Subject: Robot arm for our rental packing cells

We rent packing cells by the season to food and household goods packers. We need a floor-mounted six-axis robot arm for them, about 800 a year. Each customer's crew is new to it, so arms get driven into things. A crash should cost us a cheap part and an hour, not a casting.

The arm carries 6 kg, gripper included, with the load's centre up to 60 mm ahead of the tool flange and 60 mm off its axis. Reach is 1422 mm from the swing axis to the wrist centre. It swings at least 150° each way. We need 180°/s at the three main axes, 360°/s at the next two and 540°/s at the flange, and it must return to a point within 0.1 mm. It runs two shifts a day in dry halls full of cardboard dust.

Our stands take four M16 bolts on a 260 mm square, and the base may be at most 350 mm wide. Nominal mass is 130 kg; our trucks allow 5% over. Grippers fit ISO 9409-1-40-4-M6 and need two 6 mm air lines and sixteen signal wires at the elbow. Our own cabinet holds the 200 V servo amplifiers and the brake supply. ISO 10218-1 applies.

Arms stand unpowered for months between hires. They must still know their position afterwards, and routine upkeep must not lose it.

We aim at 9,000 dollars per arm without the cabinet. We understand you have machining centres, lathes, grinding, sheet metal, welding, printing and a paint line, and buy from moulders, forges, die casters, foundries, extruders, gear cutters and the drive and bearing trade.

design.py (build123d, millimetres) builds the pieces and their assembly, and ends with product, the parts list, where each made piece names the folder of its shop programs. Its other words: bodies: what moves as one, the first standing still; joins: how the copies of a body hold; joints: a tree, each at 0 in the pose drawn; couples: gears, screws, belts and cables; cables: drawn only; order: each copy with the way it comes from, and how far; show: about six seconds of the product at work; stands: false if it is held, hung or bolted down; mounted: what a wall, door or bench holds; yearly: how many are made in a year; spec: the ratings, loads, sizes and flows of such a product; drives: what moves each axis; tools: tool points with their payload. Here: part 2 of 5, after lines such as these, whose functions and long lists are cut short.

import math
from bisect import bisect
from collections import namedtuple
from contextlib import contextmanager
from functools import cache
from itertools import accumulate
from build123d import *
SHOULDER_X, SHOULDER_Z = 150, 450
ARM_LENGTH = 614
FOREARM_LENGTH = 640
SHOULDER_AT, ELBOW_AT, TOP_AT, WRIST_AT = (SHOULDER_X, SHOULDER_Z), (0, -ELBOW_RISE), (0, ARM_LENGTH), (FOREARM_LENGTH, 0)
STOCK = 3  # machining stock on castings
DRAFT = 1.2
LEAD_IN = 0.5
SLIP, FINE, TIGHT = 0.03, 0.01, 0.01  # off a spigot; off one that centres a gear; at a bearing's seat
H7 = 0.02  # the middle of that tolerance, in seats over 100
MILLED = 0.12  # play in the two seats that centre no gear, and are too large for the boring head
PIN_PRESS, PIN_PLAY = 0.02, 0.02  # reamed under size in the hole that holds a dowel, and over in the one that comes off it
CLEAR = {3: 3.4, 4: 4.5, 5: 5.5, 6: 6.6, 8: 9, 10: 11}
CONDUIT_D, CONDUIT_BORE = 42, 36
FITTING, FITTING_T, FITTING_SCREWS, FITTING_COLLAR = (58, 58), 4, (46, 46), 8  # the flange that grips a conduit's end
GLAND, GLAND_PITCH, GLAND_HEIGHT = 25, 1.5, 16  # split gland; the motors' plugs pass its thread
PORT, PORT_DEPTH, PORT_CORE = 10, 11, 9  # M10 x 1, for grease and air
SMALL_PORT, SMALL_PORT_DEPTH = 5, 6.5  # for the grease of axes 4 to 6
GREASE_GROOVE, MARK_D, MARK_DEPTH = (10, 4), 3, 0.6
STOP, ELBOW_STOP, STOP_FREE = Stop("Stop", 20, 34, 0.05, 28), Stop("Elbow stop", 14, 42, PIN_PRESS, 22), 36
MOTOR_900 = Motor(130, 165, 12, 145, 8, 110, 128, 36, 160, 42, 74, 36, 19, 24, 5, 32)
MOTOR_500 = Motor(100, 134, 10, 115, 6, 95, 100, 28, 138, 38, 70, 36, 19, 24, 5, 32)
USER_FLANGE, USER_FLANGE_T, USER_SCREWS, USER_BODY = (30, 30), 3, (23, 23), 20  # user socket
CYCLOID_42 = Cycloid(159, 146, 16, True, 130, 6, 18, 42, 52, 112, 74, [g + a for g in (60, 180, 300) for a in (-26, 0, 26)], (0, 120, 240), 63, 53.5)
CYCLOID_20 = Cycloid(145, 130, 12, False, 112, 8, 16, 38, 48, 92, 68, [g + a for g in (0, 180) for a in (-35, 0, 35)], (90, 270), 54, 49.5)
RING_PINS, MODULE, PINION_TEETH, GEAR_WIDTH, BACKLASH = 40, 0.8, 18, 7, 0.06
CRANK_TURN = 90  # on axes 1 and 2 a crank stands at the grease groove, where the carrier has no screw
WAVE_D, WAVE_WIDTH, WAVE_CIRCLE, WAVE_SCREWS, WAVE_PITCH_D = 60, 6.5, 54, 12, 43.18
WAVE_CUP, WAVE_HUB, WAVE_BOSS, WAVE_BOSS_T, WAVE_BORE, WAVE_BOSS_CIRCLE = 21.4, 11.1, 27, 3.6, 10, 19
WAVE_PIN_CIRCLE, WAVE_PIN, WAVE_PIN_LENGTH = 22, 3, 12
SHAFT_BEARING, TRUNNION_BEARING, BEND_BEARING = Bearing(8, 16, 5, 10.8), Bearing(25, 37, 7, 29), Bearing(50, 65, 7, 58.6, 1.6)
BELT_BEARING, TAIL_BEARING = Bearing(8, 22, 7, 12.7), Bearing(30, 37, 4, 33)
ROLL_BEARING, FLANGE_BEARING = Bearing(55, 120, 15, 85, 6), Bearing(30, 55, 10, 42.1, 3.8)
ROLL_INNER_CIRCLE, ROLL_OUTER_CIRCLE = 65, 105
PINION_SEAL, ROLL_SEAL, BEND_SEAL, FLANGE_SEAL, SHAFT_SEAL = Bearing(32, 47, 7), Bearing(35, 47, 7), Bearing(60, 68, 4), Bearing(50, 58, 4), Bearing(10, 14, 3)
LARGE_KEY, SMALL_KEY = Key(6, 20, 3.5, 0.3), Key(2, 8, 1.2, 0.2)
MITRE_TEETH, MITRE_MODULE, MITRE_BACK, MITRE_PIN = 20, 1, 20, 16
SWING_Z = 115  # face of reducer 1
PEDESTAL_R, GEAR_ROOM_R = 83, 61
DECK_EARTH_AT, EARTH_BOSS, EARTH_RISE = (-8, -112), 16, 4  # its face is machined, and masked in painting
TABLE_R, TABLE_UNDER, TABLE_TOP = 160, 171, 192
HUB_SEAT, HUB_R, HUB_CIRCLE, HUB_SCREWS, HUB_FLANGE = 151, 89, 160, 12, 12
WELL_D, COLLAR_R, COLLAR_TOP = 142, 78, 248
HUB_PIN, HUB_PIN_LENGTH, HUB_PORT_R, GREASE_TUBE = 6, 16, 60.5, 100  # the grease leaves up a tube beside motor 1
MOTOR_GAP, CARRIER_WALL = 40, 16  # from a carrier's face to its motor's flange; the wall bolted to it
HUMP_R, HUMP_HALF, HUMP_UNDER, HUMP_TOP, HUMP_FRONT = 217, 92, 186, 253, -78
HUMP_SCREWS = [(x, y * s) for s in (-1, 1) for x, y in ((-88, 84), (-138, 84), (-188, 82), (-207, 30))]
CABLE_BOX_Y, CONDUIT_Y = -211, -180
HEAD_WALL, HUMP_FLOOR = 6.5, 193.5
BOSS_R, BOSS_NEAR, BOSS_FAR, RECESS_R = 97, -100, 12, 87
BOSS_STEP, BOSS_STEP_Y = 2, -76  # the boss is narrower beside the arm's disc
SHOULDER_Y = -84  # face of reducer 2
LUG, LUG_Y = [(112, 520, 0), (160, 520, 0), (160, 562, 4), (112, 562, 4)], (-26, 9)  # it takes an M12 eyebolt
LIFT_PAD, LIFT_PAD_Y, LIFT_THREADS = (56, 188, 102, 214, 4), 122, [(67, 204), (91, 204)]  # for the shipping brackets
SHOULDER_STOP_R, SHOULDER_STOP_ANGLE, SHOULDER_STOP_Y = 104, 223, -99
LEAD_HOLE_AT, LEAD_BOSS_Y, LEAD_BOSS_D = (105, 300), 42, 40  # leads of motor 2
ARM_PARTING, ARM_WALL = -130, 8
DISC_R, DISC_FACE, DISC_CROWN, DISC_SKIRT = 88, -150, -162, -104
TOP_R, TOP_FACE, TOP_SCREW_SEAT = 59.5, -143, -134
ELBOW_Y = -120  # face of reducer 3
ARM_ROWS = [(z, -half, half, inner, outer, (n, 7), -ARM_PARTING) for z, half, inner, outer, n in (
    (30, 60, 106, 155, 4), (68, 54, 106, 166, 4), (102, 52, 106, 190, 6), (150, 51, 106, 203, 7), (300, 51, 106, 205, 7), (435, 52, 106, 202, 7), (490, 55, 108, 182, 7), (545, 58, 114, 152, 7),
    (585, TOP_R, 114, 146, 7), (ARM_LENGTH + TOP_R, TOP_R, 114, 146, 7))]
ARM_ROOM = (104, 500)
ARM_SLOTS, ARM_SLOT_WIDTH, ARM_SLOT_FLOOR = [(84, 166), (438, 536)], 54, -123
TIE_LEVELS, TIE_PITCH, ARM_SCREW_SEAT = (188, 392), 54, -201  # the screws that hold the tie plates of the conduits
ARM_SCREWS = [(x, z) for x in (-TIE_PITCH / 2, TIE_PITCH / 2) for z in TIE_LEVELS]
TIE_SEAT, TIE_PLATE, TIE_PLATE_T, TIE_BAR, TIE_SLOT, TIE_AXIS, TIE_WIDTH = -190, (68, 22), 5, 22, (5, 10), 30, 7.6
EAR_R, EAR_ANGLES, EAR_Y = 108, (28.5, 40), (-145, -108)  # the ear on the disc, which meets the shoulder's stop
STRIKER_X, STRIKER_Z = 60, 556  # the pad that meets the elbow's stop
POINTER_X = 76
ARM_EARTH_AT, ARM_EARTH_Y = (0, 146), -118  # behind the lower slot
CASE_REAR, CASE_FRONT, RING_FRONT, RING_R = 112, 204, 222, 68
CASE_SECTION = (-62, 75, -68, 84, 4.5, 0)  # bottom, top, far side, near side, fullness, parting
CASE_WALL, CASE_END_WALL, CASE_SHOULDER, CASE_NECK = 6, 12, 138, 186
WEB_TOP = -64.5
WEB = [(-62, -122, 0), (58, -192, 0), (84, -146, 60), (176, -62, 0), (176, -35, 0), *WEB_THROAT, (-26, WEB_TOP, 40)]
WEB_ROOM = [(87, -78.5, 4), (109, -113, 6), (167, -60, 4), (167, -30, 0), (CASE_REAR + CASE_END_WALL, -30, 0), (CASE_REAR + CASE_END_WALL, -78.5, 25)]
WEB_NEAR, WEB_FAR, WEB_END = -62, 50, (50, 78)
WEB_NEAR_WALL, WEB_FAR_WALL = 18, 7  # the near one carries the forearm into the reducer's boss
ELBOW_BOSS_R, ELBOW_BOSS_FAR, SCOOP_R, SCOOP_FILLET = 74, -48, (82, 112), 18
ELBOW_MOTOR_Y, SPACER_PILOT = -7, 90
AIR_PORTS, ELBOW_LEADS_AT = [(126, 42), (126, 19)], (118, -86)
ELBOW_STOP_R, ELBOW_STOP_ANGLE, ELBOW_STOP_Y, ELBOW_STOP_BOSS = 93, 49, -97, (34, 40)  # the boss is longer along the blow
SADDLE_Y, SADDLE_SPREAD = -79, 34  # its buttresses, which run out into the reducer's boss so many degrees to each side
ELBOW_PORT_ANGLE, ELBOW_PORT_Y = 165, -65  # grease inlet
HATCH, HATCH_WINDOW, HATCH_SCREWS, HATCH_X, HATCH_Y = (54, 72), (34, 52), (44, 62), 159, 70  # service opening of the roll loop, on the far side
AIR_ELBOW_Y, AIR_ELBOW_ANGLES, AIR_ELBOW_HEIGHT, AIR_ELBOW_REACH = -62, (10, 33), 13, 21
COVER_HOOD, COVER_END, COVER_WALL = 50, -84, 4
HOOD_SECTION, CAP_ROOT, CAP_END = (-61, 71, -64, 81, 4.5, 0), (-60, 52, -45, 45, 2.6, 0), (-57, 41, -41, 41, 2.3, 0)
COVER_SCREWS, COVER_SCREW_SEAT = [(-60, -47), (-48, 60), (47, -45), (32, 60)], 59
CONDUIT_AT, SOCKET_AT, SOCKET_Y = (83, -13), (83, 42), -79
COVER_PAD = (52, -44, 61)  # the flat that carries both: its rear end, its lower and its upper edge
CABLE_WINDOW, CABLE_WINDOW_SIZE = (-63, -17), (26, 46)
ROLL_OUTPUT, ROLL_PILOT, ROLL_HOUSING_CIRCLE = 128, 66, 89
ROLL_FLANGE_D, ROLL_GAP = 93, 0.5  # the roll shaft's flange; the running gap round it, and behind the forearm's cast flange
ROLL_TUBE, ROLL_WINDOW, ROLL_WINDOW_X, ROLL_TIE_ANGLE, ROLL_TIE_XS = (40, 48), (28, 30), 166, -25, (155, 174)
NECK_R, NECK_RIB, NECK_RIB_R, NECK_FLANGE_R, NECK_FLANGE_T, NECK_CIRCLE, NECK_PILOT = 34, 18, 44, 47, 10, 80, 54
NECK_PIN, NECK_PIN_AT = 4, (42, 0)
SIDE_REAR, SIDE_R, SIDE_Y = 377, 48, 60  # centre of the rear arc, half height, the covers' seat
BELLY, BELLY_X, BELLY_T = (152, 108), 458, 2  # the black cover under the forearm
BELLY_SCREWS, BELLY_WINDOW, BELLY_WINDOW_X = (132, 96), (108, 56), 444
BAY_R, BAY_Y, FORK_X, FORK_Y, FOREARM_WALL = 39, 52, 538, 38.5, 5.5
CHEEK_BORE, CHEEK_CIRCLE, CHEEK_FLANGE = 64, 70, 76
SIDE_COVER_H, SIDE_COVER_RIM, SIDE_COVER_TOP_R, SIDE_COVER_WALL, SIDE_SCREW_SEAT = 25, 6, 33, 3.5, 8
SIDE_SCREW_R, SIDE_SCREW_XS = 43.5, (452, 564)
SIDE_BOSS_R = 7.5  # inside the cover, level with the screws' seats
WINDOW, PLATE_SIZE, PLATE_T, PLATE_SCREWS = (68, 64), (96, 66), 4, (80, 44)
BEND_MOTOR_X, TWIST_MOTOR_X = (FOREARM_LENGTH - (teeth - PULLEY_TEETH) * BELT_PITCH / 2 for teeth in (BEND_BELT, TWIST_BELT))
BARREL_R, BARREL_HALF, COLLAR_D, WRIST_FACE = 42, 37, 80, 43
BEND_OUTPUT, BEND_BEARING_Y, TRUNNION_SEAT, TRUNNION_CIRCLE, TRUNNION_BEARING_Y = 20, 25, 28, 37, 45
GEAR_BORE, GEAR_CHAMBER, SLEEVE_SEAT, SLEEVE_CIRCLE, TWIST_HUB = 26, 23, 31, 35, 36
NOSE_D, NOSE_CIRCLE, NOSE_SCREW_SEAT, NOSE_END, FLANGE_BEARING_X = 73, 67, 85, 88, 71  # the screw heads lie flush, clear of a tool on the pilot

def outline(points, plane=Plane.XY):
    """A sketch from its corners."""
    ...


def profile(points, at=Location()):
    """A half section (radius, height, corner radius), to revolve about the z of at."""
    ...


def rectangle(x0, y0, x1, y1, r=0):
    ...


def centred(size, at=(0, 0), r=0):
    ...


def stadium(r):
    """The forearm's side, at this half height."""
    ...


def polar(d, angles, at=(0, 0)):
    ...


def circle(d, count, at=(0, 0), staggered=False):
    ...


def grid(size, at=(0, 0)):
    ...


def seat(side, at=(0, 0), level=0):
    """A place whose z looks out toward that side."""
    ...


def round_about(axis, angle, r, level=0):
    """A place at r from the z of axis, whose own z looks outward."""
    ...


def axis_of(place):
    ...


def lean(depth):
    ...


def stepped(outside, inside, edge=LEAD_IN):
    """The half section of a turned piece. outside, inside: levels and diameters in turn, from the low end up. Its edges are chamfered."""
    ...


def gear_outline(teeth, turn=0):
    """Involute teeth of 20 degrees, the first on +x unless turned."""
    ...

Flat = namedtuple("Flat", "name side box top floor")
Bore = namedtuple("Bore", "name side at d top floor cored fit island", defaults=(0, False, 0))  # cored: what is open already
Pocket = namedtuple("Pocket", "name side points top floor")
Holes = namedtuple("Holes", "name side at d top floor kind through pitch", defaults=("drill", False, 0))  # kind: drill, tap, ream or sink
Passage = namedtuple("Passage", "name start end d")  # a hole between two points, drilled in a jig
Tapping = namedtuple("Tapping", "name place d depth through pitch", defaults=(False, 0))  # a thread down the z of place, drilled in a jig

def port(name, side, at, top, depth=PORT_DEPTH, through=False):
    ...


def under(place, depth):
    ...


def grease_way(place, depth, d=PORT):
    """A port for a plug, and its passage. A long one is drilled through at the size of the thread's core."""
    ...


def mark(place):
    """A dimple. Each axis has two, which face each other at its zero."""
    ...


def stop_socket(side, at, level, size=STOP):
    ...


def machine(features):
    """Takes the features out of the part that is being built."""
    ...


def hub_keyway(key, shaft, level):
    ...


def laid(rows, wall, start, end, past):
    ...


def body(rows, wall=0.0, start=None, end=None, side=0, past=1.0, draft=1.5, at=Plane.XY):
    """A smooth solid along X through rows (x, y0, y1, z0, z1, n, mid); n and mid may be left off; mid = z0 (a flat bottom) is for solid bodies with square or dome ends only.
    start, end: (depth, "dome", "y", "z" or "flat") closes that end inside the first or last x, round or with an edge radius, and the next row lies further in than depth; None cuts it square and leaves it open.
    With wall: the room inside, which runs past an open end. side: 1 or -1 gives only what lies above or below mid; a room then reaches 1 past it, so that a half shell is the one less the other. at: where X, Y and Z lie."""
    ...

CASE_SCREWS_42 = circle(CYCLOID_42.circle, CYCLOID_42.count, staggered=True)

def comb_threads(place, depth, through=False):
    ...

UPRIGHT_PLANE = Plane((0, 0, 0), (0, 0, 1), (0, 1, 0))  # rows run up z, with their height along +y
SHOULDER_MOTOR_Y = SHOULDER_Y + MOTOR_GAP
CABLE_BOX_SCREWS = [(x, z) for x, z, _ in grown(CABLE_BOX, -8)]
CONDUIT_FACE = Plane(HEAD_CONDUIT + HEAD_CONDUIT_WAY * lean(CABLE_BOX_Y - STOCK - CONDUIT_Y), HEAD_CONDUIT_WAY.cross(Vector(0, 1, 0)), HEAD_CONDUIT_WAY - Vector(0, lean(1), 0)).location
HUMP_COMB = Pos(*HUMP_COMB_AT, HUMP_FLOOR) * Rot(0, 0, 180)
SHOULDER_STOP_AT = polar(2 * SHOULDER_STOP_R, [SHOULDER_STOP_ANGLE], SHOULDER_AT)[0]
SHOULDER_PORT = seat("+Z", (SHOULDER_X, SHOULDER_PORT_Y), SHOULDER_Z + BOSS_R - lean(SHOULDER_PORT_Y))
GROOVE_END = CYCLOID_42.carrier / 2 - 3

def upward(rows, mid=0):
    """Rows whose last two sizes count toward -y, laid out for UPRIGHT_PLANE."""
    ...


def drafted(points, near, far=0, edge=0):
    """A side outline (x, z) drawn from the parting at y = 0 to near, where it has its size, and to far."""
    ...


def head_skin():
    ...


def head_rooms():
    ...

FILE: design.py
HEAD_CUTS = [
    Bore("Seat of the swing hub", "-Z", (0, 0), 2 * HUB_R + 8, HUB_SEAT - STOCK, HUB_SEAT, WELL_D - 2 * STOCK),
    Bore("Pilot of the swing hub", "-Z", (0, 0), WELL_D, HUB_SEAT, TABLE_UNDER + 9, WELL_D - 2 * STOCK, True),
    Holes("Hub threads", "-Z", circle(HUB_CIRCLE, HUB_SCREWS, staggered=True), 8, HUB_SEAT, HUB_SEAT + 16, "tap"),
    Holes("Dowel hole", "-Z", [(HUB_CIRCLE / 2, 0)], HUB_PIN + PIN_PLAY, HUB_SEAT, HUB_SEAT + HUB_PIN_LENGTH / 2 + 1, "ream"),
    Flat("Seat of the top cover", "+Z", (-HUMP_R - 2, -HUMP_HALF - 2, HUMP_FRONT + 1, HUMP_HALF + 2), HUMP_TOP + STOCK, HUMP_TOP),
    Holes("Top cover threads", "+Z", HUMP_SCREWS, 5, HUMP_TOP, HUMP_TOP - 8.5, "tap"),
    Flat("Seat of the side cover", "-Y", (-74, 188, 87, 339), CABLE_BOX_Y - STOCK, CABLE_BOX_Y),
    Holes("Side cover threads", "-Y", CABLE_BOX_SCREWS, 5, CABLE_BOX_Y, CABLE_BOX_Y + 8.5, "tap"),
    Bore("Face round reducer 2", "-Y", SHOULDER_AT, 132, SHOULDER_Y - CYCLOID_42.nose - 2, SHOULDER_Y - CYCLOID_42.nose + 1, MOTOR_900.pilot - 2 * STOCK),
    Bore("Seat of reducer 2", "-Y", SHOULDER_AT, CYCLOID_42.carrier + H7, SHOULDER_Y - CYCLOID_42.nose + 1, SHOULDER_Y, 0, True),
    Pocket("Grease groove", "-Y", rectangle(SHOULDER_X - GREASE_GROOVE[0] / 2, SHOULDER_Z + 10, SHOULDER_X + GREASE_GROOVE[0] / 2, SHOULDER_Z + GROOVE_END, GREASE_GROOVE[0] / 2), SHOULDER_Y - STOCK, SHOULDER_Y + GREASE_GROOVE[1]),
    Holes("Seat of the stop", "-Y", [SHOULDER_STOP_AT], STOP.buffer + 1, SHOULDER_STOP_Y - STOCK, SHOULDER_STOP_Y, "sink"),
    stop_socket("-Y", SHOULDER_STOP_AT, SHOULDER_STOP_Y),
    Bore("Face of motor 2", "+Y", SHOULDER_AT, 2 * RECESS_R - 2, SHOULDER_MOTOR_Y + STOCK, SHOULDER_MOTOR_Y, MOTOR_900.pilot - 2 * STOCK),
    Bore("Pilot of motor 2", "+Y", SHOULDER_AT, MOTOR_900.pilot + H7, SHOULDER_MOTOR_Y, SHOULDER_Y + CARRIER_WALL, 0, True),
    Bore("Way of the pinion", "+Y", SHOULDER_AT, 36, SHOULDER_Y + CARRIER_WALL, SHOULDER_Y - STOCK - 1),
    Bore("Seat of the pinion seal", "+Y", SHOULDER_AT, PINION_SEAL.d, SHOULDER_Y + CARRIER_WALL, SHOULDER_Y + CARRIER_WALL - PINION_SEAL.width - 1, 36, True),
    Holes("Carrier screw holes", "+Y", polar(CYCLOID_42.carrier_circle, [CRANK_TURN + a for a in CYCLOID_42.carrier_angles], SHOULDER_AT), CLEAR[10], SHOULDER_Y + CARRIER_WALL, SHOULDER_Y - STOCK, through=True),
    Holes("Motor threads", "+Y", circle(MOTOR_900.circle, 4, SHOULDER_AT, True), 8, SHOULDER_MOTOR_Y, SHOULDER_MOTOR_Y - 15, "tap"),
    Holes("Face of the gland", "+Y", [LEAD_HOLE_AT], LEAD_BOSS_D + 2, LEAD_BOSS_Y + STOCK, LEAD_BOSS_Y, "sink"),
    Holes("Gland thread", "+Y", [LEAD_HOLE_AT], GLAND, LEAD_BOSS_Y, 18, "tap", True, GLAND_PITCH),
]
HEAD_DRILLING = [
    *comb_threads(HUMP_COMB, HUMP_FLOOR - HUMP_UNDER + 3, True),
    *(Tapping("Conduit flange thread", CONDUIT_FACE * Pos(*at), 4, 9) for at in grid(FITTING_SCREWS)),
    Tapping("Eyebolt thread", Pos((LUG[0][0] + LUG[1][0]) / 2, sum(LUG_Y) / 2, LUG[2][1] + lean(LUG_Y[0] - sum(LUG_Y) / 2)), 12, 30, True),
    *(Tapping("Shipping bracket thread", seat(side, at, way * LIFT_PAD_Y), 8, 14) for side, way in (("-Y", -1), ("+Y", 1)) for at in LIFT_THREADS),
    *grease_way(SHOULDER_PORT, 32),
    Passage("Grease passage", Vector(SHOULDER_X, SHOULDER_Y + 2, SHOULDER_Z + GROOVE_END - 4), under(SHOULDER_PORT, 29), 5),  # from the groove
    mark(seat("+Y", (0, TABLE_UNDER + 6), TABLE_R)),
    mark(seat("+X", (BOSS_NEAR + 7, SHOULDER_Z), SHOULDER_X + BOSS_R - lean(BOSS_NEAR + 7) - BOSS_STEP)),
]


def make_turning_head():
    with BuildPart() as head:
        add(head_skin())
        add(head_rooms(), mode=Mode.SUBTRACT)
        machine(HEAD_CUTS + HEAD_DRILLING)
    return head.part


# ---------------------------------------------------------------- lower arm
ARM_CASE_Y = SHOULDER_Y - CYCLOID_42.back
ARM_SCREW_Y = DISC_FACE + 6
CARRIER_SCREWS_20 = polar(CYCLOID_20.carrier_circle, CYCLOID_20.carrier_angles, TOP_AT)


@cache
def arm_skin():
    disc, skirt = seat("+Y"), DISC_SKIRT + STOCK
    with BuildPart() as skin:
        add(body(upward(ARM_ROWS, ARM_PARTING), end=(TOP_R, "z"), at=UPRIGHT_PLANE))
        revolve(profile([(0, DISC_CROWN), (60, DISC_CROWN, 9), (67, DISC_FACE, 2), (DISC_R - 1, DISC_FACE, 6), (DISC_R, ARM_PARTING), (DISC_R - 1, skirt), (0, skirt)], disc), axis_of(disc))
        with Locations((0, ARM_PARTING, 0)):
            add(drafted([(45, ARM_LENGTH - 21, 0), (POINTER_X, ARM_LENGTH - 5, 3), (POINTER_X, ARM_LENGTH + 5, 3), (45, ARM_LENGTH + 21, 0)], -11, 11, 2))  # zero pointer
            add(drafted(rectangle(40, STRIKER_Z - 12, STRIKER_X, STRIKER_Z + 12, 3), -11, 13, 2))
            foot, (tip, back) = polar(2 * (DISC_R - 12), EAR_ANGLES[:1])[0], polar(2 * EAR_R, EAR_ANGLES)
            add(drafted([(*foot, 0), (*tip, 3), (*back, 12), (44, 98, 0), (44, 50, 0)], *(y - ARM_PARTING for y in EAR_Y), 2))
    return skin.part


def arm_slot(slot, level):
    return outline(rectangle(-ARM_SLOT_WIDTH / 2, slot[0], ARM_SLOT_WIDTH / 2, slot[1], ARM_SLOT_WIDTH / 2), Plane.XZ.offset(-level))


@cache
def arm_rooms():
    disc, case, r = seat("+Y"), ARM_CASE_Y + STOCK, CYCLOID_42.d / 2 - 2
    rows = [r for r in laid(upward(ARM_ROWS[1:-1], ARM_PARTING), ARM_WALL, None, None, 0) if ARM_ROOM[0] <= r[0] <= ARM_ROOM[1]]
    with BuildPart() as rooms:
        add(body([(*r[:6], ARM_PARTING - 8) for r in rows], draft=0, at=UPRIGHT_PLANE))
        with Locations(*(seat("+Y", at, TIE_SEAT) for at in ARM_SCREWS)):  # bosses of the tie plates
            Cylinder(7, 12, align=(Align.CENTER, Align.CENTER, Align.MAX), mode=Mode.SUBTRACT)
        for slot in ARM_SLOTS:
            extrude(arm_slot(slot, ARM_SLOT_FLOOR), 95, taper=-DRAFT)
        with Locations(seat("-Y", ARM_EARTH_AT, ARM_EARTH_Y + EARTH_RISE)):
            Cylinder(EARTH_BOSS / 2, 2 * (EARTH_RISE + 2), mode=Mode.SUBTRACT)
        revolve(profile([(0, DISC_CROWN + 7), (50, DISC_CROWN + 7), (GEAR_ROOM_R, DISC_FACE + 2, 3), (GEAR_ROOM_R, case), (r, case), (r, DISC_SKIRT + 12), (0, DISC_SKIRT + 12)], disc), axis_of(disc))
    return rooms.part


ARM_CUTS = [
    Bore("Edge of the skirt", "+Y", (0, 0), 2 * DISC_R + 4, DISC_SKIRT + STOCK, DISC_SKIRT, CYCLOID_42.d - 4),
    Bore("Face for reducer 2", "+Y", (0, 0), CYCLOID_42.d + 2, DISC_SKIRT, ARM_CASE_Y, 2 * GEAR_ROOM_R),
    Bore("Seat of reducer 2", "+Y", (0, 0), CYCLOID_42.spigot + MILLED, ARM_CASE_Y, SHOULDER_Y - CYCLOID_42.tail - 1, 2 * GEAR_ROOM_R, True),
    Bore("Face round reducer 3", "+Y", TOP_AT, 2 * TOP_R - 6, -ARM_ROWS[-1][3] + 1, ELBOW_Y + 4),
    Bore("Seat of reducer 3", "+Y", TOP_AT, CYCLOID_20.carrier, ELBOW_Y + 4, ELBOW_Y, 0, True),
    Holes("Case screw holes", "+Y", CASE_SCREWS_42, CLEAR[6], ARM_CASE_Y, ARM_SCREW_Y, through=True),
    Flat("Flat where the gate is cut off", "+X", (DISC_FACE, -20, DISC_SKIRT + STOCK, 20), DISC_R + 1, DISC_R - 1),
    Holes("Carrier screw holes", "+Y", CARRIER_SCREWS_20, CLEAR[10], ELBOW_Y, TOP_SCREW_SEAT, through=True),
    Bore("Face of the elbow disc", "-Y", TOP_AT, 102, TOP_FACE - 6, TOP_FACE),
    Bore("Middle of the elbow disc", "-Y", TOP_AT, 36, TOP_FACE, TOP_FACE + 3),
    Holes("Carrier screw counterbores", "-Y", CARRIER_SCREWS_20, 18, TOP_FACE, TOP_SCREW_SEAT, "sink"),
    Holes("Case screw counterbores", "-Y", CASE_SCREWS_42, 11, DISC_FACE - 25, ARM_SCREW_Y, "sink"),
    Holes("Grease plug face", "-Y", [(0, 0)], 18, DISC_CROWN - 1, DISC_CROWN + 0.5, "sink"),
    port("Shoulder grease inlet", "-Y", [(0, 0)], DISC_CROWN + 0.5, 6.5, True),
    port("Elbow grease outlet", "-Y", [TOP_AT], TOP_FACE + 3, ELBOW_Y - TOP_FACE - 3, True),
    Holes("Earth face", "-Y", [ARM_EARTH_AT], EARTH_BOSS + 2, ARM_EARTH_Y - 2, ARM_EARTH_Y, "sink"),
    Holes("Tie screw faces", "-Y", ARM_SCREWS, 12, ARM_SCREW_SEAT - 6, ARM_SCREW_SEAT, "sink"),
]
ARM_FIXTURE_HOLES = [
    Holes("Fixture holes", "+Y", ARM_SCREWS, CLEAR[5], DISC_SKIRT, DISC_SKIRT - 12, through=True),  # in line with the tie screws
    Holes("Tie screw holes", "-Y", ARM_SCREWS, CLEAR[5], ARM_SCREW_SEAT - 6, TIE_SEAT, through=True),
]
ARM_DRILLING = [
    Tapping("Earth thread", seat("-Y", ARM_EARTH_AT, ARM_EARTH_Y), 4, 7.5),
    mark(seat("+X", (DISC_SKIRT - 5, 0), DISC_R - 1)),
    mark(seat("+X", (ARM_PARTING + 5, ARM_LENGTH), POINTER_X)),
]


def make_lower_arm():
    with BuildPart() as arm:
        add(arm_skin())
        add(arm_rooms(), mode=Mode.SUBTRACT)
        machine(ARM_CUTS + ARM_FIXTURE_HOLES + ARM_DRILLING)
    return arm.part


# ---------------------------------------------------------------- elbow housing
ELBOW_CASE_Y = ELBOW_Y + CYCLOID_20.back
CASE_SCREWS_20 = circle(CYCLOID_20.circle, CYCLOID_20.count)
ROLL_BEARING_X = RING_FRONT - 2 * ROLL_BEARING.width
AIR_PORT_Y = -CASE_SECTION[3] + 3
AIR_ELBOWS = [(AIR_ELBOW_Y, z) for _, z in AIR_PORTS]
ELBOW_STOP_AT, HATCH_AT = polar(2 * ELBOW_STOP_R, [ELBOW_STOP_ANGLE], ELBOW_AT)[0], (HATCH_X, 0)
ELBOW_PORT, ELBOW_MARK = (round_about(seat("-Y", ELBOW_AT), angle, ELBOW_BOSS_R + lean(ELBOW_CASE_Y - STOCK - y), -y) for angle, y in ((ELBOW_PORT_ANGLE, ELBOW_PORT_Y), (0, ELBOW_CASE_Y + 4)))
ROLL_BEARING_PORT = seat("+Y", (ROLL_BEARING_X + ROLL_BEARING.width / 2, 0), RING_R)  # over the grease groove of the bearing


def shrunk(section, by):
    low, high, far, near, *rest = section
    return (low + by, high - by, far + by, near - by, *rest)


def round_section(r):
    return (-r, r, -r, r, 2, 0)


@cache
def elbow_skin():
    elbow, roll = seat("+Y", ELBOW_AT), seat("+X")
    with BuildPart() as skin:
        add(body([(CASE_REAR - STOCK, *CASE_SECTION), (CASE_SHOULDER, *CASE_SECTION), (CASE_NECK + 4, *round_section(RING_R - 2))], at=Plane.XZ))
        revolve(profile([(0, CASE_NECK - 6), (RING_R, CASE_NECK - 6, 3), (RING_R, CASE_FRONT + STOCK), (0, CASE_FRONT + STOCK)], roll), axis_of(roll))
        add(drafted(WEB, WEB_NEAR, WEB_FAR, 3))
        near = ELBOW_CASE_Y - STOCK
        revolve(profile([(0, near), (ELBOW_BOSS_R, near), (ELBOW_BOSS_R + lean(near), 0), (0, 0)], elbow), axis_of(elbow))
        with Locations(Pos(ELBOW_AT[0], 0, ELBOW_AT[1]) * Rot(0, -ELBOW_STOP_ANGLE, 0)):  # the stop's boss on its saddle
            add(drafted(centred(ELBOW_STOP_BOSS, (ELBOW_STOP_R, 0), ELBOW_STOP_BOSS[0] / 2), ELBOW_STOP_Y - STOCK))
            (x, z), shoulder = polar(2 * ELBOW_BOSS_R - 6, [SADDLE_SPREAD])[0], ELBOW_STOP_BOSS[1] / 2 - 3
            add(drafted([(x, -z), (ELBOW_STOP_R + 2, -shoulder), (ELBOW_STOP_R + 2, shoulder), (x, z)], SADDLE_Y))
        add(drafted(centred(HATCH, HATCH_AT, 6), -1, HATCH_Y + STOCK))
        add(drafted(rectangle(CASE_SHOULDER - 10, -49, CASE_SHOULDER + 6, -4, 4), -CASE_SECTION[3] - 2, edge=2))  # block on the near side
        add(drafted(rectangle(CASE_SHOULDER + 4, 40, CASE_SHOULDER + 20, 68, 6), -58, edge=4))  # boss on the near shoulder
        add(drafted(rectangle(CASE_REAR + 12, 55, CASE_SHOULDER + 12, CASE_SECTION[1] + 4, 3), -22, 22, 2))  # pad on top of the housing
    return skin.part


@cache
def elbow_scoop():
    """The hollow in which motor 3 lies."""
    elbow, floor = seat("+Y", ELBOW_AT), ELBOW_BOSS_FAR + STOCK
    with BuildPart() as scoop:
        revolve(profile([(0, floor), (SCOOP_R[0] + 8, floor, SCOOP_FILLET), (SCOOP_R[1], WEB_FAR + 6), (0, WEB_FAR + 6)], elbow), axis_of(elbow))
        extrude(outline([(-ELBOW_BOSS_R, floor), (WEB_END[0], floor, SCOOP_FILLET), (WEB_END[1], WEB_FAR + 6), (-ELBOW_BOSS_R, WEB_FAR + 6)], Plane.XY.offset(WEB_TOP + 4)), -44)
    return scoop.part

def web_room():
    """The hollow of the web, which takes the leads of motor 3 up into the housing."""
    near, far = WEB_NEAR + WEB_NEAR_WALL, WEB_FAR - WEB_FAR_WALL
    with BuildPart() as room:
        extrude(outline(WEB_ROOM, Plane.XZ.offset(-near)), near - far)
        ends = room.edges().group_by(Axis.Y)
        fillet(ends[0] + ends[-1], 3.5)
    return room.part


@cache
def elbow_rooms():
    elbow, roll, inside = seat("+Y", ELBOW_AT), seat("+X"), shrunk(CASE_SECTION, CASE_WALL)
    with BuildPart() as rooms:
        add(body([(CASE_REAR + CASE_END_WALL, *inside), (CASE_SHOULDER - 2, *inside), (CASE_NECK - 10, *round_section(RING_R - 7))], at=Plane.XZ))
        with Locations(*(seat("-Y", at, -CASE_SECTION[3]) for at in AIR_PORTS)):  # bosses of the air ports
            Cylinder(10, 2 * (CASE_SECTION[3] + AIR_ELBOW_Y + 7), mode=Mode.SUBTRACT)
        with Locations(*(seat("+Y", at, HATCH_Y) for at in grid(HATCH_SCREWS, HATCH_AT))):  # and of the hatch's screws
            Cylinder(5, 26, mode=Mode.SUBTRACT)
        bore, seat_r = ROLL_PILOT / 2 - STOCK, ROLL_BEARING.d / 2 - STOCK
        revolve(profile([(0, CASE_REAR - 15), (bore, CASE_REAR - 15), (bore, CASE_SHOULDER), (46, CASE_SHOULDER + 10), (46, ROLL_BEARING_X + STOCK), (seat_r, ROLL_BEARING_X + STOCK),
                         (seat_r, CASE_FRONT + 15), (0, CASE_FRONT + 15)], roll), axis_of(roll))
        extrude(outline(centred(CABLE_WINDOW_SIZE, CABLE_WINDOW, 11), Plane.YZ.offset(CASE_REAR - 15)), 35)  # cable window
        add(web_room())
        near, bore = ELBOW_CASE_Y - 12, SPACER_PILOT / 2 - STOCK
        revolve(profile([(0, near), (50, near), (50, ELBOW_BOSS_FAR - 12), (bore, ELBOW_BOSS_FAR - 12), (bore, ELBOW_BOSS_FAR + 10), (0, ELBOW_BOSS_FAR + 10)], elbow), axis_of(elbow))
        add(elbow_scoop())
    return rooms.part


ELBOW_CUTS = [
    Bore("Face for reducer 3", "-Y", ELBOW_AT, 2 * ELBOW_BOSS_R + 2, ELBOW_CASE_Y - STOCK, ELBOW_CASE_Y, 100),
    Bore("Room of the crank gears", "-Y", ELBOW_AT, 106, ELBOW_CASE_Y, ELBOW_BOSS_FAR - 10, SPACER_PILOT - 2 * STOCK),
    Bore("Seat of reducer 3", "-Y", ELBOW_AT, CYCLOID_20.spigot + H7, ELBOW_CASE_Y, ELBOW_Y + CYCLOID_20.tail + 1, 106, True),
    Holes("Case threads", "-Y", [(x + ELBOW_AT[0], z + ELBOW_AT[1]) for x, z in CASE_SCREWS_20], 6, ELBOW_CASE_Y, ELBOW_CASE_Y + 15, "tap"),
    Bore("Face of the stop's boss", "-Y", ELBOW_STOP_AT, ELBOW_STOP_BOSS[1] + 4, ELBOW_STOP_Y - STOCK, ELBOW_STOP_Y),
    stop_socket("-Y", ELBOW_STOP_AT, ELBOW_STOP_Y, ELBOW_STOP),
    Holes("Air plug faces", "-Y", AIR_PORTS, 16, AIR_PORT_Y - 5, AIR_PORT_Y, "sink"),
    port("Air ports", "-Y", AIR_PORTS, AIR_PORT_Y),
    Holes("Air passages", "-Y", AIR_PORTS, 5, AIR_PORT_Y, AIR_ELBOW_Y + 2.5),
    Bore("Face of the motor spacer", "+Y", ELBOW_AT, MOTOR_500.clip + 6, ELBOW_BOSS_FAR + STOCK, ELBOW_BOSS_FAR, SPACER_PILOT - 2 * STOCK),
    Bore("Pilot of the motor spacer", "+Y", ELBOW_AT, SPACER_PILOT, ELBOW_BOSS_FAR, ELBOW_BOSS_FAR - 11, SPACER_PILOT - 2 * STOCK, True),
    Holes("Motor threads", "+Y", circle(MOTOR_500.circle, 4, ELBOW_AT, True), 6, ELBOW_BOSS_FAR, ELBOW_BOSS_FAR - 16, "tap"),
    Holes("Gland thread", "+Y", [ELBOW_LEADS_AT], GLAND, WEB_FAR, WEB_FAR - 8, "tap", True, GLAND_PITCH),
    Flat("Seat of the hatch", "+Y", (HATCH_X - HATCH[0] / 2 - 2, -HATCH[1] / 2 - 2, HATCH_X + HATCH[0] / 2 + 2, HATCH[1] / 2 + 2), HATCH_Y + STOCK, HATCH_Y),
    Pocket("Service opening", "+Y", centred(HATCH_WINDOW, HATCH_AT, 8), HATCH_Y, HATCH_Y - 18),
    Holes("Hatch threads", "+Y", grid(HATCH_SCREWS, HATCH_AT), 4, HATCH_Y, HATCH_Y - 8.5, "tap"),
    Bore("Front face", "+X", (0, 0), 2 * RING_R + 4, CASE_FRONT + STOCK, CASE_FRONT, ROLL_BEARING.d - 2 * STOCK),
    Bore("Seat of the roll bearing", "+X", (0, 0), ROLL_BEARING.d + H7, CASE_FRONT, ROLL_BEARING_X, 92, True),
    Holes("Roll bearing threads", "+X", circle(ROLL_OUTER_CIRCLE, 8), 5, ROLL_BEARING_X, ROLL_BEARING_X - 12, "tap"),
    Flat("Rear face", "-X", (-CASE_SECTION[3] - 2, WEB_TOP + 2, -CASE_SECTION[2] + 2, CASE_SECTION[1] + 4), CASE_REAR - STOCK, CASE_REAR),
    Bore("Pilot of the roll gear housing", "-X", (0, 0), ROLL_PILOT, CASE_REAR, CASE_REAR + CASE_END_WALL + 1, ROLL_PILOT - 2 * STOCK, True),
    Holes("Gear housing threads", "-X", circle(ROLL_HOUSING_CIRCLE, 4, staggered=True), 5, CASE_REAR, CASE_REAR + CASE_END_WALL, "tap", True),
    Holes("Motor cover threads", "-X", COVER_SCREWS, 5, CASE_REAR, CASE_REAR + 8.4, "tap"),
    Holes("Threads of the air elbows", "-X", AIR_ELBOWS, 5, CASE_REAR, CASE_REAR + 6, "tap"),
    Holes("Air cross holes", "-X", AIR_ELBOWS, 3.5, CASE_REAR, AIR_PORTS[0][0] - 0.5),
]
ELBOW_DRILLING = [*grease_way(ELBOW_PORT, 25), Tapping("Grease port", ROLL_BEARING_PORT, SMALL_PORT, RING_R - ROLL_BEARING.d / 2 + 0.5, True), mark(ELBOW_MARK)]


def make_elbow_housing():
    with BuildPart() as housing:
        add(elbow_skin())
        add(elbow_rooms(), mode=Mode.SUBTRACT)
        machine(ELBOW_CUTS + ELBOW_DRILLING)
    return housing.part


# ---------------------------------------------------------------- cover of motor 4
def cover_body(wall, rim):
    """The two steps of the cover: the hood, which takes the conduit and the user socket, and the cap over the motor."""
    with BuildPart() as shape:
        add(body([(COVER_HOOD + wall, *shrunk(HOOD_SECTION, wall)), (rim, *shrunk(CASE_SECTION, wall))], start=(8 - wall, "flat"), at=Plane.XZ))
        add(body([(COVER_END + wall, *shrunk(CAP_END, wall)), (COVER_HOOD + 12, *shrunk(CAP_ROOT, wall))], start=(16 - wall, "flat"), at=Plane.XZ))
    return shape.part


@cache
def cover_skin():
    rim, (rear, low, high) = CASE_REAR + STOCK, COVER_PAD
    with BuildPart() as pad:
        extrude(outline(rectangle(SOCKET_Y - STOCK, low - 2, -CAP_ROOT[3], high + 2, 4), Plane.YZ.offset(rim)), rear - rim, taper=DRAFT)
        fillet(pad.edges().group_by(Axis.X)[0], 2)
    with BuildPart() as skin:
        add(cover_body(0, rim))
        add(pad.part)
    return skin.part


@cache
def cover_rooms():
    with BuildPart() as rooms:
        add(cover_body(COVER_WALL, CASE_REAR + STOCK + 1))
        with BuildSketch(Plane.YZ.offset(COVER_HOOD)):  # screw bosses
            for y, z in COVER_SCREWS:
                SlotCenterPoint((y, 1.3 * z), (y, z), 15)
        extrude(amount=CASE_REAR - COVER_HOOD + 8, mode=Mode.SUBTRACT)
        pad = rectangle(SOCKET_Y - 12, COVER_SCREWS[0][1], SOCKET_Y + 9, SOCKET_AT[1] + 24, 4)  # behind the user socket and the conduit's flange
        extrude(outline(pad, Plane.YZ.offset(COVER_HOOD)), CASE_REAR - COVER_HOOD + 8, taper=DRAFT, mode=Mode.SUBTRACT)
    return rooms.part


COVER_CUTS = [
    Flat("Joint face", "+X", (-CASE_SECTION[3] - 2, CASE_SECTION[0] - 2, -CASE_SECTION[2] + 2, CASE_SECTION[1] + 2), CASE_REAR + STOCK, CASE_REAR),
    Holes("Screw holes", "+X", COVER_SCREWS, CLEAR[5], CASE_REAR, COVER_SCREW_SEAT, through=True),
    Holes("Counterbores", "-X", COVER_SCREWS, 10, COVER_HOOD - 1, COVER_SCREW_SEAT, "sink"),
    Flat("Seat of the conduit's flange and the user socket", "-Y", (COVER_HOOD, COVER_PAD[1] - 3, CASE_REAR, COVER_PAD[2] + 3), -CASE_SECTION[3], SOCKET_Y),
    Pocket("Conduit slot", "-Y", centred((2 * CONDUIT_BORE + 4, CONDUIT_BORE), (CONDUIT_AT[0] + CONDUIT_BORE / 2 + 2, CONDUIT_AT[1]), CONDUIT_BORE / 2), SOCKET_Y, SOCKET_Y + 12),  # open, so that the cover comes off the harness
    Holes("Conduit flange threads", "-Y", grid(FITTING_SCREWS, CONDUIT_AT), 4, SOCKET_Y, SOCKET_Y + 10, "tap", True),
    Holes("User socket hole", "-Y", [SOCKET_AT], USER_BODY + 0.5, SOCKET_Y, SOCKET_Y + 10, through=True),
    Holes("User socket threads", "-Y", grid(USER_SCREWS, SOCKET_AT), 3, SOCKET_Y, SOCKET_Y + 6, "tap"),
]


def make_motor_cover():
    with BuildPart() as cover:
        add(cover_skin())
        add(cover_rooms(), mode=Mode.SUBTRACT)
        machine(COVER_CUTS)
    return cover.part


# ---------------------------------------------------------------- forearm
NECK_SCREWS = circle(NECK_CIRCLE, 8, staggered=True)
SIDE_SCREWS = [(x, z) for x in SIDE_SCREW_XS for z in (-SIDE_SCREW_R, SIDE_SCREW_R)] + polar(2 * SIDE_SCREW_R, (-50, 50), WRIST_AT) + polar(2 * SIDE_SCREW_R, (130, 230), (SIDE_REAR, 0))
MOTOR_SIDES = (("+Y", 1, BEND_MOTOR_X), ("-Y", -1, TWIST_MOTOR_X))
BELLY_AT, ROLL_MARK_ANGLE = (BELLY_X, 0), 112.5


@cache
def forearm_skin():
    roll, neck = seat("+X"), RING_FRONT + NECK_FLANGE_T
    with BuildPart() as skin:
        with BuildSketch(Plane.YZ.offset(neck)) as ribbed:
            Circle(NECK_R)
            for turn in (0, 90, 180, 270):
                add(outline([(20, -NECK_RIB / 2 - 1.5), (NECK_RIB_R - 0.5, -NECK_RIB / 2 + 1, 3), (NECK_RIB_R + 0.3, 0), (NECK_RIB_R - 0.5, NECK_RIB / 2 - 1, 3), (20, NECK_RIB / 2 + 1.5)]).rotate(Axis.Z, turn))
            fillet(ribbed.vertices().filter_by(lambda v: abs(math.hypot(v.X, v.Y) - NECK_R) < 0.01), 2)
        extrude(amount=SIDE_REAR - neck)
        revolve(profile([(0, RING_FRONT - STOCK), (NECK_FLANGE_R, RING_FRONT - STOCK), (NECK_FLANGE_R, neck, 1.5), (0, neck)], roll), axis_of(roll))
        add(drafted(stadium(SIDE_R), -SIDE_Y - STOCK, SIDE_Y + STOCK))
        add(drafted(centred((BELLY[0], 10), (BELLY_X, 5 - SIDE_R - STOCK), 2), -SIDE_Y - 1, SIDE_Y + 1))  # stock for the seat of the bottom cover
    return skin.part


@cache
def forearm_rooms():
    roll, side = seat("+X"), BAY_Y - 8
    inside = SIDE_R - FOREARM_WALL + 1
    with BuildPart() as rooms:
        bore = NECK_PILOT / 2 - STOCK
        revolve(profile([(0, RING_FRONT - 15), (bore, RING_FRONT - 15), (bore, RING_FRONT + 12), (NECK_R - 6, RING_FRONT + 22), (NECK_R - 6, SIDE_REAR - 10), (0, SIDE_REAR - 10)], roll), axis_of(roll))
        extrude(outline([(SIDE_REAR - inside, -inside, inside), (FORK_X - 7, -inside, 5), (FORK_X - 7, inside, 5), (SIDE_REAR - inside, inside, inside)], Plane.XZ), side, both=True)
        extrude(outline(rectangle(FORK_X, -FORK_Y, FOREARM_LENGTH + 80, FORK_Y, 10)), SIDE_R + 10, both=True)
        for name, way, x in MOTOR_SIDES:
            extrude(outline(stadium(BAY_R - 2.5), Plane(seat(name, level=way * (BAY_Y + 2)))), 20)
            extrude(outline(centred(WINDOW, (x, 0), 8), Plane(seat(name, level=way * (side - 2)))), 20)
            with Locations(seat(name, WRIST_AT, way * BAY_Y)):
                Cylinder(CHEEK_BORE / 2 - STOCK, 40)
    return rooms.part


FOREARM_CUTS = [cut for name, way, x in MOTOR_SIDES for cut in (
    Flat("Seat of the side cover", name, (SIDE_REAR - SIDE_R - 2, -SIDE_R - 2, FOREARM_LENGTH + SIDE_R + 2, SIDE_R + 2), way * (SIDE_Y + STOCK), way * SIDE_Y),
    Pocket("Belt bay", name, stadium(BAY_R), way * SIDE_Y, way * BAY_Y),
    Bore("Cheek bore", name, WRIST_AT, CHEEK_BORE, way * BAY_Y, way * (FORK_Y - 1), CHEEK_BORE - 2 * STOCK, True),
    Holes("Cheek threads", name, circle(CHEEK_CIRCLE, 6, WRIST_AT), 3, way * BAY_Y, way * (BAY_Y - 8), "tap"),
    Holes("Motor plate threads", name, grid(PLATE_SCREWS, (x, 0)), 4, way * BAY_Y, way * (BAY_Y - 8), "tap", True),
    Holes("Side cover threads", name, SIDE_SCREWS, 4, way * SIDE_Y, way * (SIDE_Y - 9.5), "tap"))] + [
    Bore("Neck face", "-X", (0, 0), 2 * NECK_FLANGE_R + 4, RING_FRONT - STOCK, RING_FRONT, NECK_PILOT - 2 * STOCK),
    Bore("Neck pilot", "-X", (0, 0), NECK_PILOT, RING_FRONT, RING_FRONT + 4, NECK_PILOT - 2 * STOCK, True),
    Holes("Neck screw holes", "-X", NECK_SCREWS, CLEAR[5], RING_FRONT, RING_FRONT + NECK_FLANGE_T, through=True),
    Holes("Dowel hole", "-X", [NECK_PIN_AT], NECK_PIN + PIN_PLAY, RING_FRONT, RING_FRONT + 7, "ream"),
    Flat("Seat of the bottom cover", "-Z", (BELLY_X - BELLY[0] / 2 - 2, -SIDE_Y - STOCK, BELLY_X + BELLY[0] / 2 + 2, SIDE_Y + STOCK), -SIDE_R - STOCK - 1.5, -SIDE_R),
    Pocket("Opening for the motors' plugs", "-Z", centred(BELLY_WINDOW, (BELLY_WINDOW_X, 0), 8), -SIDE_R, FOREARM_WALL - SIDE_R),
    Holes("Bottom cover threads", "-Z", grid(BELLY_SCREWS, BELLY_AT), 4, -SIDE_R, 7.5 - SIDE_R, "tap"),
]
FOREARM_DRILLING = [mark(round_about(seat("+X"), ROLL_MARK_ANGLE, NECK_FLANGE_R, RING_FRONT + 4)), mark(seat("+Z", (FOREARM_LENGTH, FORK_Y + 4), SIDE_R + lean(SIDE_Y - FORK_Y)))]


def make_forearm():
    with BuildPart() as forearm:
        add(forearm_skin())
        add(forearm_rooms(), mode=Mode.SUBTRACT)
        machine(FOREARM_CUTS + FOREARM_DRILLING)
    return forearm.part


# ---------------------------------------------------------------- side cover
@cache
def side_cover_skin():
    slope = math.degrees(math.atan2(SIDE_R - SIDE_COVER_TOP_R, SIDE_COVER_H - SIDE_COVER_RIM))
    with BuildPart() as skin:
        extrude(outline(stadium(SIDE_R + 0.2), Plane.XY.offset(-STOCK)), SIDE_COVER_RIM + STOCK, taper=2)
        extrude(skin.faces().sort_by(Axis.Z)[-1], SIDE_COVER_H - SIDE_COVER_RIM, taper=slope)
        fillet(skin.edges().group_by(Axis.Z)[-1], 6)
        fillet(skin.edges().filter_by(lambda e: abs(e.center().Z - SIDE_COVER_RIM) < 0.01), 4)
    return skin.part


@cache
def side_cover_rooms():
    top, taper = SIDE_COVER_H - SIDE_COVER_WALL, 4
    with BuildPart() as room:
        extrude(outline(stadium(BAY_R + 1), Plane.XY.offset(-STOCK - 1)), STOCK + 10, taper=taper)
        extrude(room.faces().sort_by(Axis.Z)[-1], top - 9, taper=33)
        fillet(room.edges().group_by(Axis.Z)[-1], 4)
        low, high = (SIDE_BOSS_R + (z - SIDE_SCREW_SEAT) * math.tan(math.radians(taper)) for z in (-SIDE_COVER_H, SIDE_COVER_H))
        with Locations(*SIDE_SCREWS):  # screw bosses
            Cone(low, high, 2 * SIDE_COVER_H, mode=Mode.SUBTRACT)
    return room.part


SIDE_COVER_CUTS = [
    Flat("Joint face", "-Z", (SIDE_REAR - SIDE_R - 2, -SIDE_R - 2, FOREARM_LENGTH + SIDE_R + 2, SIDE_R + 2), -STOCK, 0),
    Holes("Screw holes", "-Z", SIDE_SCREWS, CLEAR[4], 0, SIDE_COVER_H - 8, through=True),
    Holes("Counterbores", "+Z", SIDE_SCREWS, 8, SIDE_COVER_H - 5, SIDE_SCREW_SEAT, "sink"),
]


def make_side_cover():
    with BuildPart() as cover:
        add(side_cover_skin())
        add(side_cover_rooms(), mode=Mode.SUBTRACT)
        machine(SIDE_COVER_CUTS)
    return cover.part


# ---------------------------------------------------------------- wrist body
NOSE_SCREWS = circle(NOSE_CIRCLE, 6, staggered=True)
WAVE_BOSS_SCREWS, WAVE_BOSS_PINS = circle(WAVE_BOSS_CIRCLE, 6), circle(WAVE_PIN_CIRCLE, 2, staggered=True)
WAVE_PIN_SUNK = WAVE_PIN_LENGTH - WAVE_BOSS_T + 0.1  # behind a flexspline's face
BEND_SHOULDER_Y = BEND_BEARING_Y + BEND_BEARING.width
OUTPUT_SEAL_Y = BEND_SHOULDER_Y + 0.5  # the lip seal of reducer 5 lies outside the bend bearing
WRIST_PORTS = [  # each with the length of its passage
    (seat("+Z", (0, BEND_OUTPUT + 1), BARREL_R - 0.5), 20),  # outlet of reducer 5
    (seat("+Z", level=BARREL_R), 32), (seat("-X", level=-BARREL_R), 29),  # inlet and outlet of the mitre gears
    (round_about(seat("+X"), 60, COLLAR_D / 2 - 0.2, WRIST_FACE - 4), 11),  # inlet of reducer 6
]


@cache
def wrist_skin():
    bend, twist, half = seat("+Y"), seat("+X"), BARREL_HALF + STOCK
    with BuildPart() as skin:
        revolve(profile([(0, -half), (BARREL_R - 1, -half), (BARREL_R, 0), (BARREL_R - 1, half), (0, half)], bend), axis_of(bend))
        revolve(profile([(0, 0), (NOSE_D / 2 - 0.5, 0), (NOSE_D / 2 - 0.5, WRIST_FACE - 12, 3), (COLLAR_D / 2 - 0.2, WRIST_FACE - 7, 3), (COLLAR_D / 2 - 0.2, WRIST_FACE + STOCK), (0, WRIST_FACE + STOCK)], twist), axis_of(twist))
    return skin.part


WRIST_BOX = (-BARREL_R - 2, -BARREL_R - 2, WRIST_FACE + 2 * STOCK, BARREL_R + 2)
WRIST_CUTS = [
    Flat("Front face", "+X", (-BARREL_R, -BARREL_R, BARREL_R, BARREL_R), WRIST_FACE + STOCK, WRIST_FACE),
    Bore("Pilot of reducer 6", "+X", (0, 0), WAVE_D, WRIST_FACE, TWIST_HUB + 1, 0, True),
    Bore("Seat of the bearing sleeve", "+X", (0, 0), 45, TWIST_HUB + 1, SLEEVE_SEAT),
    Bore("Pilot of the bearing sleeve", "+X", (0, 0), GEAR_BORE, SLEEVE_SEAT, MITRE_BACK - 0.5, 0, True),
    Bore("Gear chamber", "+X", (0, 0), GEAR_CHAMBER, MITRE_BACK - 0.5, -GEAR_BORE / 2 - 1),
    Holes("Nose threads", "+X", NOSE_SCREWS, 3, WRIST_FACE, WRIST_FACE - 9, "tap"),
    Holes("Sleeve threads", "+X", circle(SLEEVE_CIRCLE, 4, staggered=True), 3, SLEEVE_SEAT, SLEEVE_SEAT - 7, "tap"),
    Flat("Far side", "+Y", WRIST_BOX, BARREL_HALF + STOCK, BARREL_HALF),
    Bore("Seat of the bend seal", "+Y", (0, 0), BEND_SEAL.d, BARREL_HALF, OUTPUT_SEAL_Y, 0, True),
    Bore("Seat of the bend bearing", "+Y", (0, 0), BEND_BEARING.d - 2 * TIGHT, OUTPUT_SEAL_Y, BEND_BEARING_Y, 0, True),
    Bore("Relief under the inner ring", "+Y", (0, 0), BEND_BEARING.d - 5, BEND_BEARING_Y, BEND_BEARING_Y - 1),
    Bore("Room of the flexspline", "+Y", (0, 0), 46, BEND_BEARING_Y - 1, BEND_OUTPUT + 2.5),
    Bore("Seat of the flexspline", "+Y", (0, 0), 46, BEND_OUTPUT + 2.5, BEND_OUTPUT, island=WAVE_BORE - FINE),
    Bore("Relief under the diaphragm", "+Y", (0, 0), 46, BEND_OUTPUT, BEND_OUTPUT - 1, island=WAVE_BOSS),
    Holes("Flexspline threads", "+Y", WAVE_BOSS_SCREWS, 5, BEND_OUTPUT, 5, "tap", True),
    Holes("Dowel holes", "+Y", WAVE_BOSS_PINS, WAVE_PIN - PIN_PRESS, BEND_OUTPUT, BEND_OUTPUT - WAVE_PIN_SUNK - 1, "ream"),
    Flat("Near side", "-Y", WRIST_BOX, -BARREL_HALF - STOCK, -BARREL_HALF),
    Bore("Seat of the trunnion", "-Y", (0, 0), 47, -BARREL_HALF, -TRUNNION_SEAT),
    Bore("Pilot of the trunnion", "-Y", (0, 0), GEAR_BORE, -TRUNNION_SEAT, -2, 0, True),
    Holes("Trunnion threads", "-Y", circle(TRUNNION_CIRCLE, 4, staggered=True), 4, -TRUNNION_SEAT, -TRUNNION_SEAT + 9.5, "tap"),
]
WRIST_DRILLING = [*(f for place, depth in WRIST_PORTS for f in grease_way(place, depth, SMALL_PORT)), mark(seat("+Z", (0, BARREL_HALF - 4), BARREL_R - 0.8))]


def make_wrist_body():
    with BuildPart() as wrist:
        add(wrist_skin())
        machine(WRIST_CUTS + WRIST_DRILLING)
    return wrist.part


# ---------------------------------------------------------------- turned pieces
# outside, inside: levels and diameters in turn. A piece's z is its link's own coordinate along the axis, but for the pinions and the motor spacer it is measured from the motor's flange.
Turned = namedtuple("Turned", "outside inside cuts edge", defaults=((), LEAD_IN))


def turn(piece):
    """Adds a turned piece, with its holes and keyways, to the part that is being built."""
    revolve(profile(stepped(piece.outside, piece.inside, piece.edge)), Axis.Z)
    machine(piece.cuts)


SWING_MOTOR_Z, HUB_FLOOR = SWING_Z + MOTOR_GAP, SWING_Z + CARRIER_WALL
HUB_PORT = Pos(HUB_PORT_R, 0, SWING_MOTOR_Z)
SWING_HUB = Turned(
    [SWING_Z - 4, 128, HUB_SEAT - HUB_FLANGE, 2 * HUB_R, HUB_SEAT, WELL_D - 2 * SLIP, SWING_MOTOR_Z],
    [SWING_Z - 4, CYCLOID_42.carrier, SWING_Z, 36, HUB_FLOOR - PINION_SEAL.width - 1, PINION_SEAL.d, HUB_FLOOR, MOTOR_500.pilot, SWING_MOTOR_Z],
    [Holes("Motor threads", "+Z", circle(MOTOR_500.circle, 4, staggered=True), 6, SWING_MOTOR_Z, SWING_MOTOR_Z - 12, "tap"),
     Holes("Head screw holes", "+Z", circle(HUB_CIRCLE, HUB_SCREWS, staggered=True), CLEAR[8], HUB_SEAT, HUB_SEAT - HUB_FLANGE, through=True),
     Holes("Carrier screw holes", "+Z", polar(CYCLOID_42.carrier_circle, CYCLOID_42.carrier_angles), CLEAR[10], HUB_FLOOR, SWING_Z, through=True),
     Holes("Dowel hole", "+Z", polar(HUB_CIRCLE, [-CRANK_TURN]), HUB_PIN - PIN_PRESS, HUB_SEAT, HUB_SEAT - HUB_PIN_LENGTH / 2 - 1, "ream"),
     port("Grease outlet", "+Z", [(HUB_PORT_R, 0)], SWING_MOTOR_Z),
     Pocket("Grease groove", "-Z", rectangle(10, -GREASE_GROOVE[0] / 2, GROOVE_END, GREASE_GROOVE[0] / 2, GREASE_GROOVE[0] / 2), SWING_Z, SWING_Z + GREASE_GROOVE[1]),
     Passage("Grease passage", Vector(GROOVE_END - 4, 0, SWING_Z + 2), under(HUB_PORT, PORT_DEPTH), 5)])


def make_swing_hub():
    with BuildPart() as hub:
        turn(SWING_HUB)
    return hub.part


# Pinions: z = 0 is the motor's flange.
PINION_HUB_END, PINION_NECK, PINION_FACE, PINION_BORE_END, PINION_RELIEF = 38, 12, GEAR_WIDTH + 2, MOTOR_500.tip + 1, 3.15
PINION_D = MODULE * (PINION_TEETH + 2)
LONG_PINION_END, SHORT_PINION_END = MOTOR_GAP + CYCLOID_42.gear + GEAR_WIDTH + 1, ELBOW_MOTOR_Y - ELBOW_Y - CYCLOID_20.gear + 1
LARGE_KEY_Z = MOTOR_500.shoulder + 12.5


def pinion_blank(end):
    teeth = end - PINION_FACE
    stem = [PINION_D, teeth - PINION_NECK] if teeth - PINION_NECK > PINION_HUB_END else []
    return Turned([MOTOR_500.shoulder, PINION_SEAL.bore, PINION_HUB_END, *stem, PINION_D - 4, teeth, PINION_D, end],
                  [MOTOR_500.shoulder, MOTOR_500.shaft, PINION_BORE_END - PINION_RELIEF, MOTOR_500.shaft + 7, PINION_BORE_END, CLEAR[5], end], edge=0.3)


def pinion(end):
    with BuildPart() as gear:
        turn(pinion_blank(end))
        extrude(hub_keyway(LARGE_KEY, MOTOR_500.shaft, MOTOR_500.shoulder), PINION_BORE_END - 1 - MOTOR_500.shoulder, mode=Mode.SUBTRACT)
        with BuildSketch(Plane.XY.offset(end - PINION_FACE)):
            Circle(PINION_D)
            add(gear_outline(PINION_TEETH), mode=Mode.SUBTRACT)
        extrude(amount=PINION_FACE, mode=Mode.SUBTRACT)
    return gear.part


def make_long_pinion():
    return pinion(LONG_PINION_END)


def make_short_pinion():
    return pinion(SHORT_PINION_END)


SPACER_LENGTH, SPACER_FLOOR = ELBOW_MOTOR_Y - ELBOW_BOSS_FAR, 24
MOTOR_SPACER = Turned(
    [0, MOTOR_500.clip, SPACER_LENGTH, SPACER_PILOT - 2 * FINE, SPACER_LENGTH + 4],
    [0, MOTOR_500.pilot, SPACER_FLOOR, PINION_SEAL.d, SPACER_FLOOR + PINION_SEAL.width + 1, 36, SPACER_LENGTH + 4],
    [Holes("Motor screw holes", "-Z", circle(MOTOR_500.circle, 4, staggered=True), CLEAR[6], 0, SPACER_LENGTH, through=True)])


def make_motor_spacer():
    with BuildPart() as spacer:
        turn(MOTOR_SPACER)
    return spacer.part


ROLL_BEARING_END, ROLL_SCREW_SEAT, ROLL_RING_FACE = ROLL_BEARING_X + ROLL_BEARING.width, RING_FRONT - 5.5, RING_FRONT - ROLL_GAP
ROLL_HOUSING_END = 142
ROLL_SEAL_X, TAIL_BEARING_X = ROLL_HOUSING_END - ROLL_SEAL.width - 0.5, ROLL_OUTPUT + 1.5
ROLL_WINDOW_OUTLINE = centred(ROLL_WINDOW, (0, ROLL_WINDOW_X), 6)


def wave_pin_holes(face):
    """For the two dowels of a flexspline that lies against the low end of a piece."""
    return Holes("Dowel holes", "-Z", WAVE_BOSS_PINS, WAVE_PIN - PIN_PRESS, face, face + WAVE_PIN_SUNK + 1, "ream")

ROLL_SHAFT = Turned(
    [ROLL_OUTPUT - 2.5, WAVE_BORE - FINE, ROLL_OUTPUT, WAVE_BOSS, TAIL_BEARING_X, TAIL_BEARING.bore + TIGHT, TAIL_BEARING_X + TAIL_BEARING.width, TAIL_BEARING.bore + 2, ROLL_SEAL_X - 0.4, ROLL_SEAL.bore,
     ROLL_HOUSING_END + 2, ROLL_TUBE[1], ROLL_BEARING_X, ROLL_BEARING.bore - FINE, ROLL_BEARING_END, 78, ROLL_BEARING_END + 1, ROLL_FLANGE_D, RING_FRONT, NECK_PILOT - 2 * SLIP, RING_FRONT + 3],
    [ROLL_OUTPUT - 2.5, 0, ROLL_HOUSING_END + 6, ROLL_TUBE[0], RING_FRONT + 3],
    [Holes("Flexspline threads", "-Z", WAVE_BOSS_SCREWS, 5, ROLL_OUTPUT, ROLL_OUTPUT + 10, "tap"), wave_pin_holes(ROLL_OUTPUT),
     Holes("Dowel hole", "+Z", [NECK_PIN_AT], NECK_PIN - PIN_PRESS, RING_FRONT, RING_FRONT - 8, "ream"),
     Holes("Bearing screw counterbores", "+Z", circle(ROLL_INNER_CIRCLE, 8), 9.5, RING_FRONT, ROLL_SCREW_SEAT, "sink"),
     Holes("Bearing screw holes", "+Z", circle(ROLL_INNER_CIRCLE, 8), CLEAR[5], ROLL_SCREW_SEAT, ROLL_BEARING_END, through=True),
     Holes("Forearm threads", "+Z", NECK_SCREWS, 5, RING_FRONT, ROLL_BEARING_END, "tap", True),
     Pocket("Cable window", "-Y", ROLL_WINDOW_OUTLINE, -ROLL_TUBE[1] / 2, -13),
     *(Passage("Hole for the tie", *(round_about(Location(), ROLL_TIE_ANGLE, r, x).position for r in (ROLL_TUBE[1] / 2, ROLL_TUBE[0] / 2 - 1)), 3.5) for x in ROLL_TIE_XS)])


def make_roll_shaft():
    with BuildPart() as shaft:
        turn(ROLL_SHAFT)
    return shaft.part


ROLL_RING = Turned(
    [CASE_FRONT + 0.3, 2 * RING_R, ROLL_RING_FACE], [CASE_FRONT + 0.3, ROLL_BEARING.d, ROLL_BEARING_END, ROLL_FLANGE_D + 2 * ROLL_GAP, ROLL_RING_FACE],
    [Holes("Counterbores", "+Z", circle(ROLL_OUTER_CIRCLE, 8), 9, ROLL_RING_FACE, ROLL_SCREW_SEAT, "sink"),
     Holes("Screw holes", "+Z", circle(ROLL_OUTER_CIRCLE, 8), CLEAR[5], ROLL_SCREW_SEAT, ROLL_BEARING_END, through=True),
     mark(Rot(0, 0, ROLL_MARK_ANGLE) * Pos(NECK_FLANGE_R + 4, 0, ROLL_RING_FACE))], 0.4)
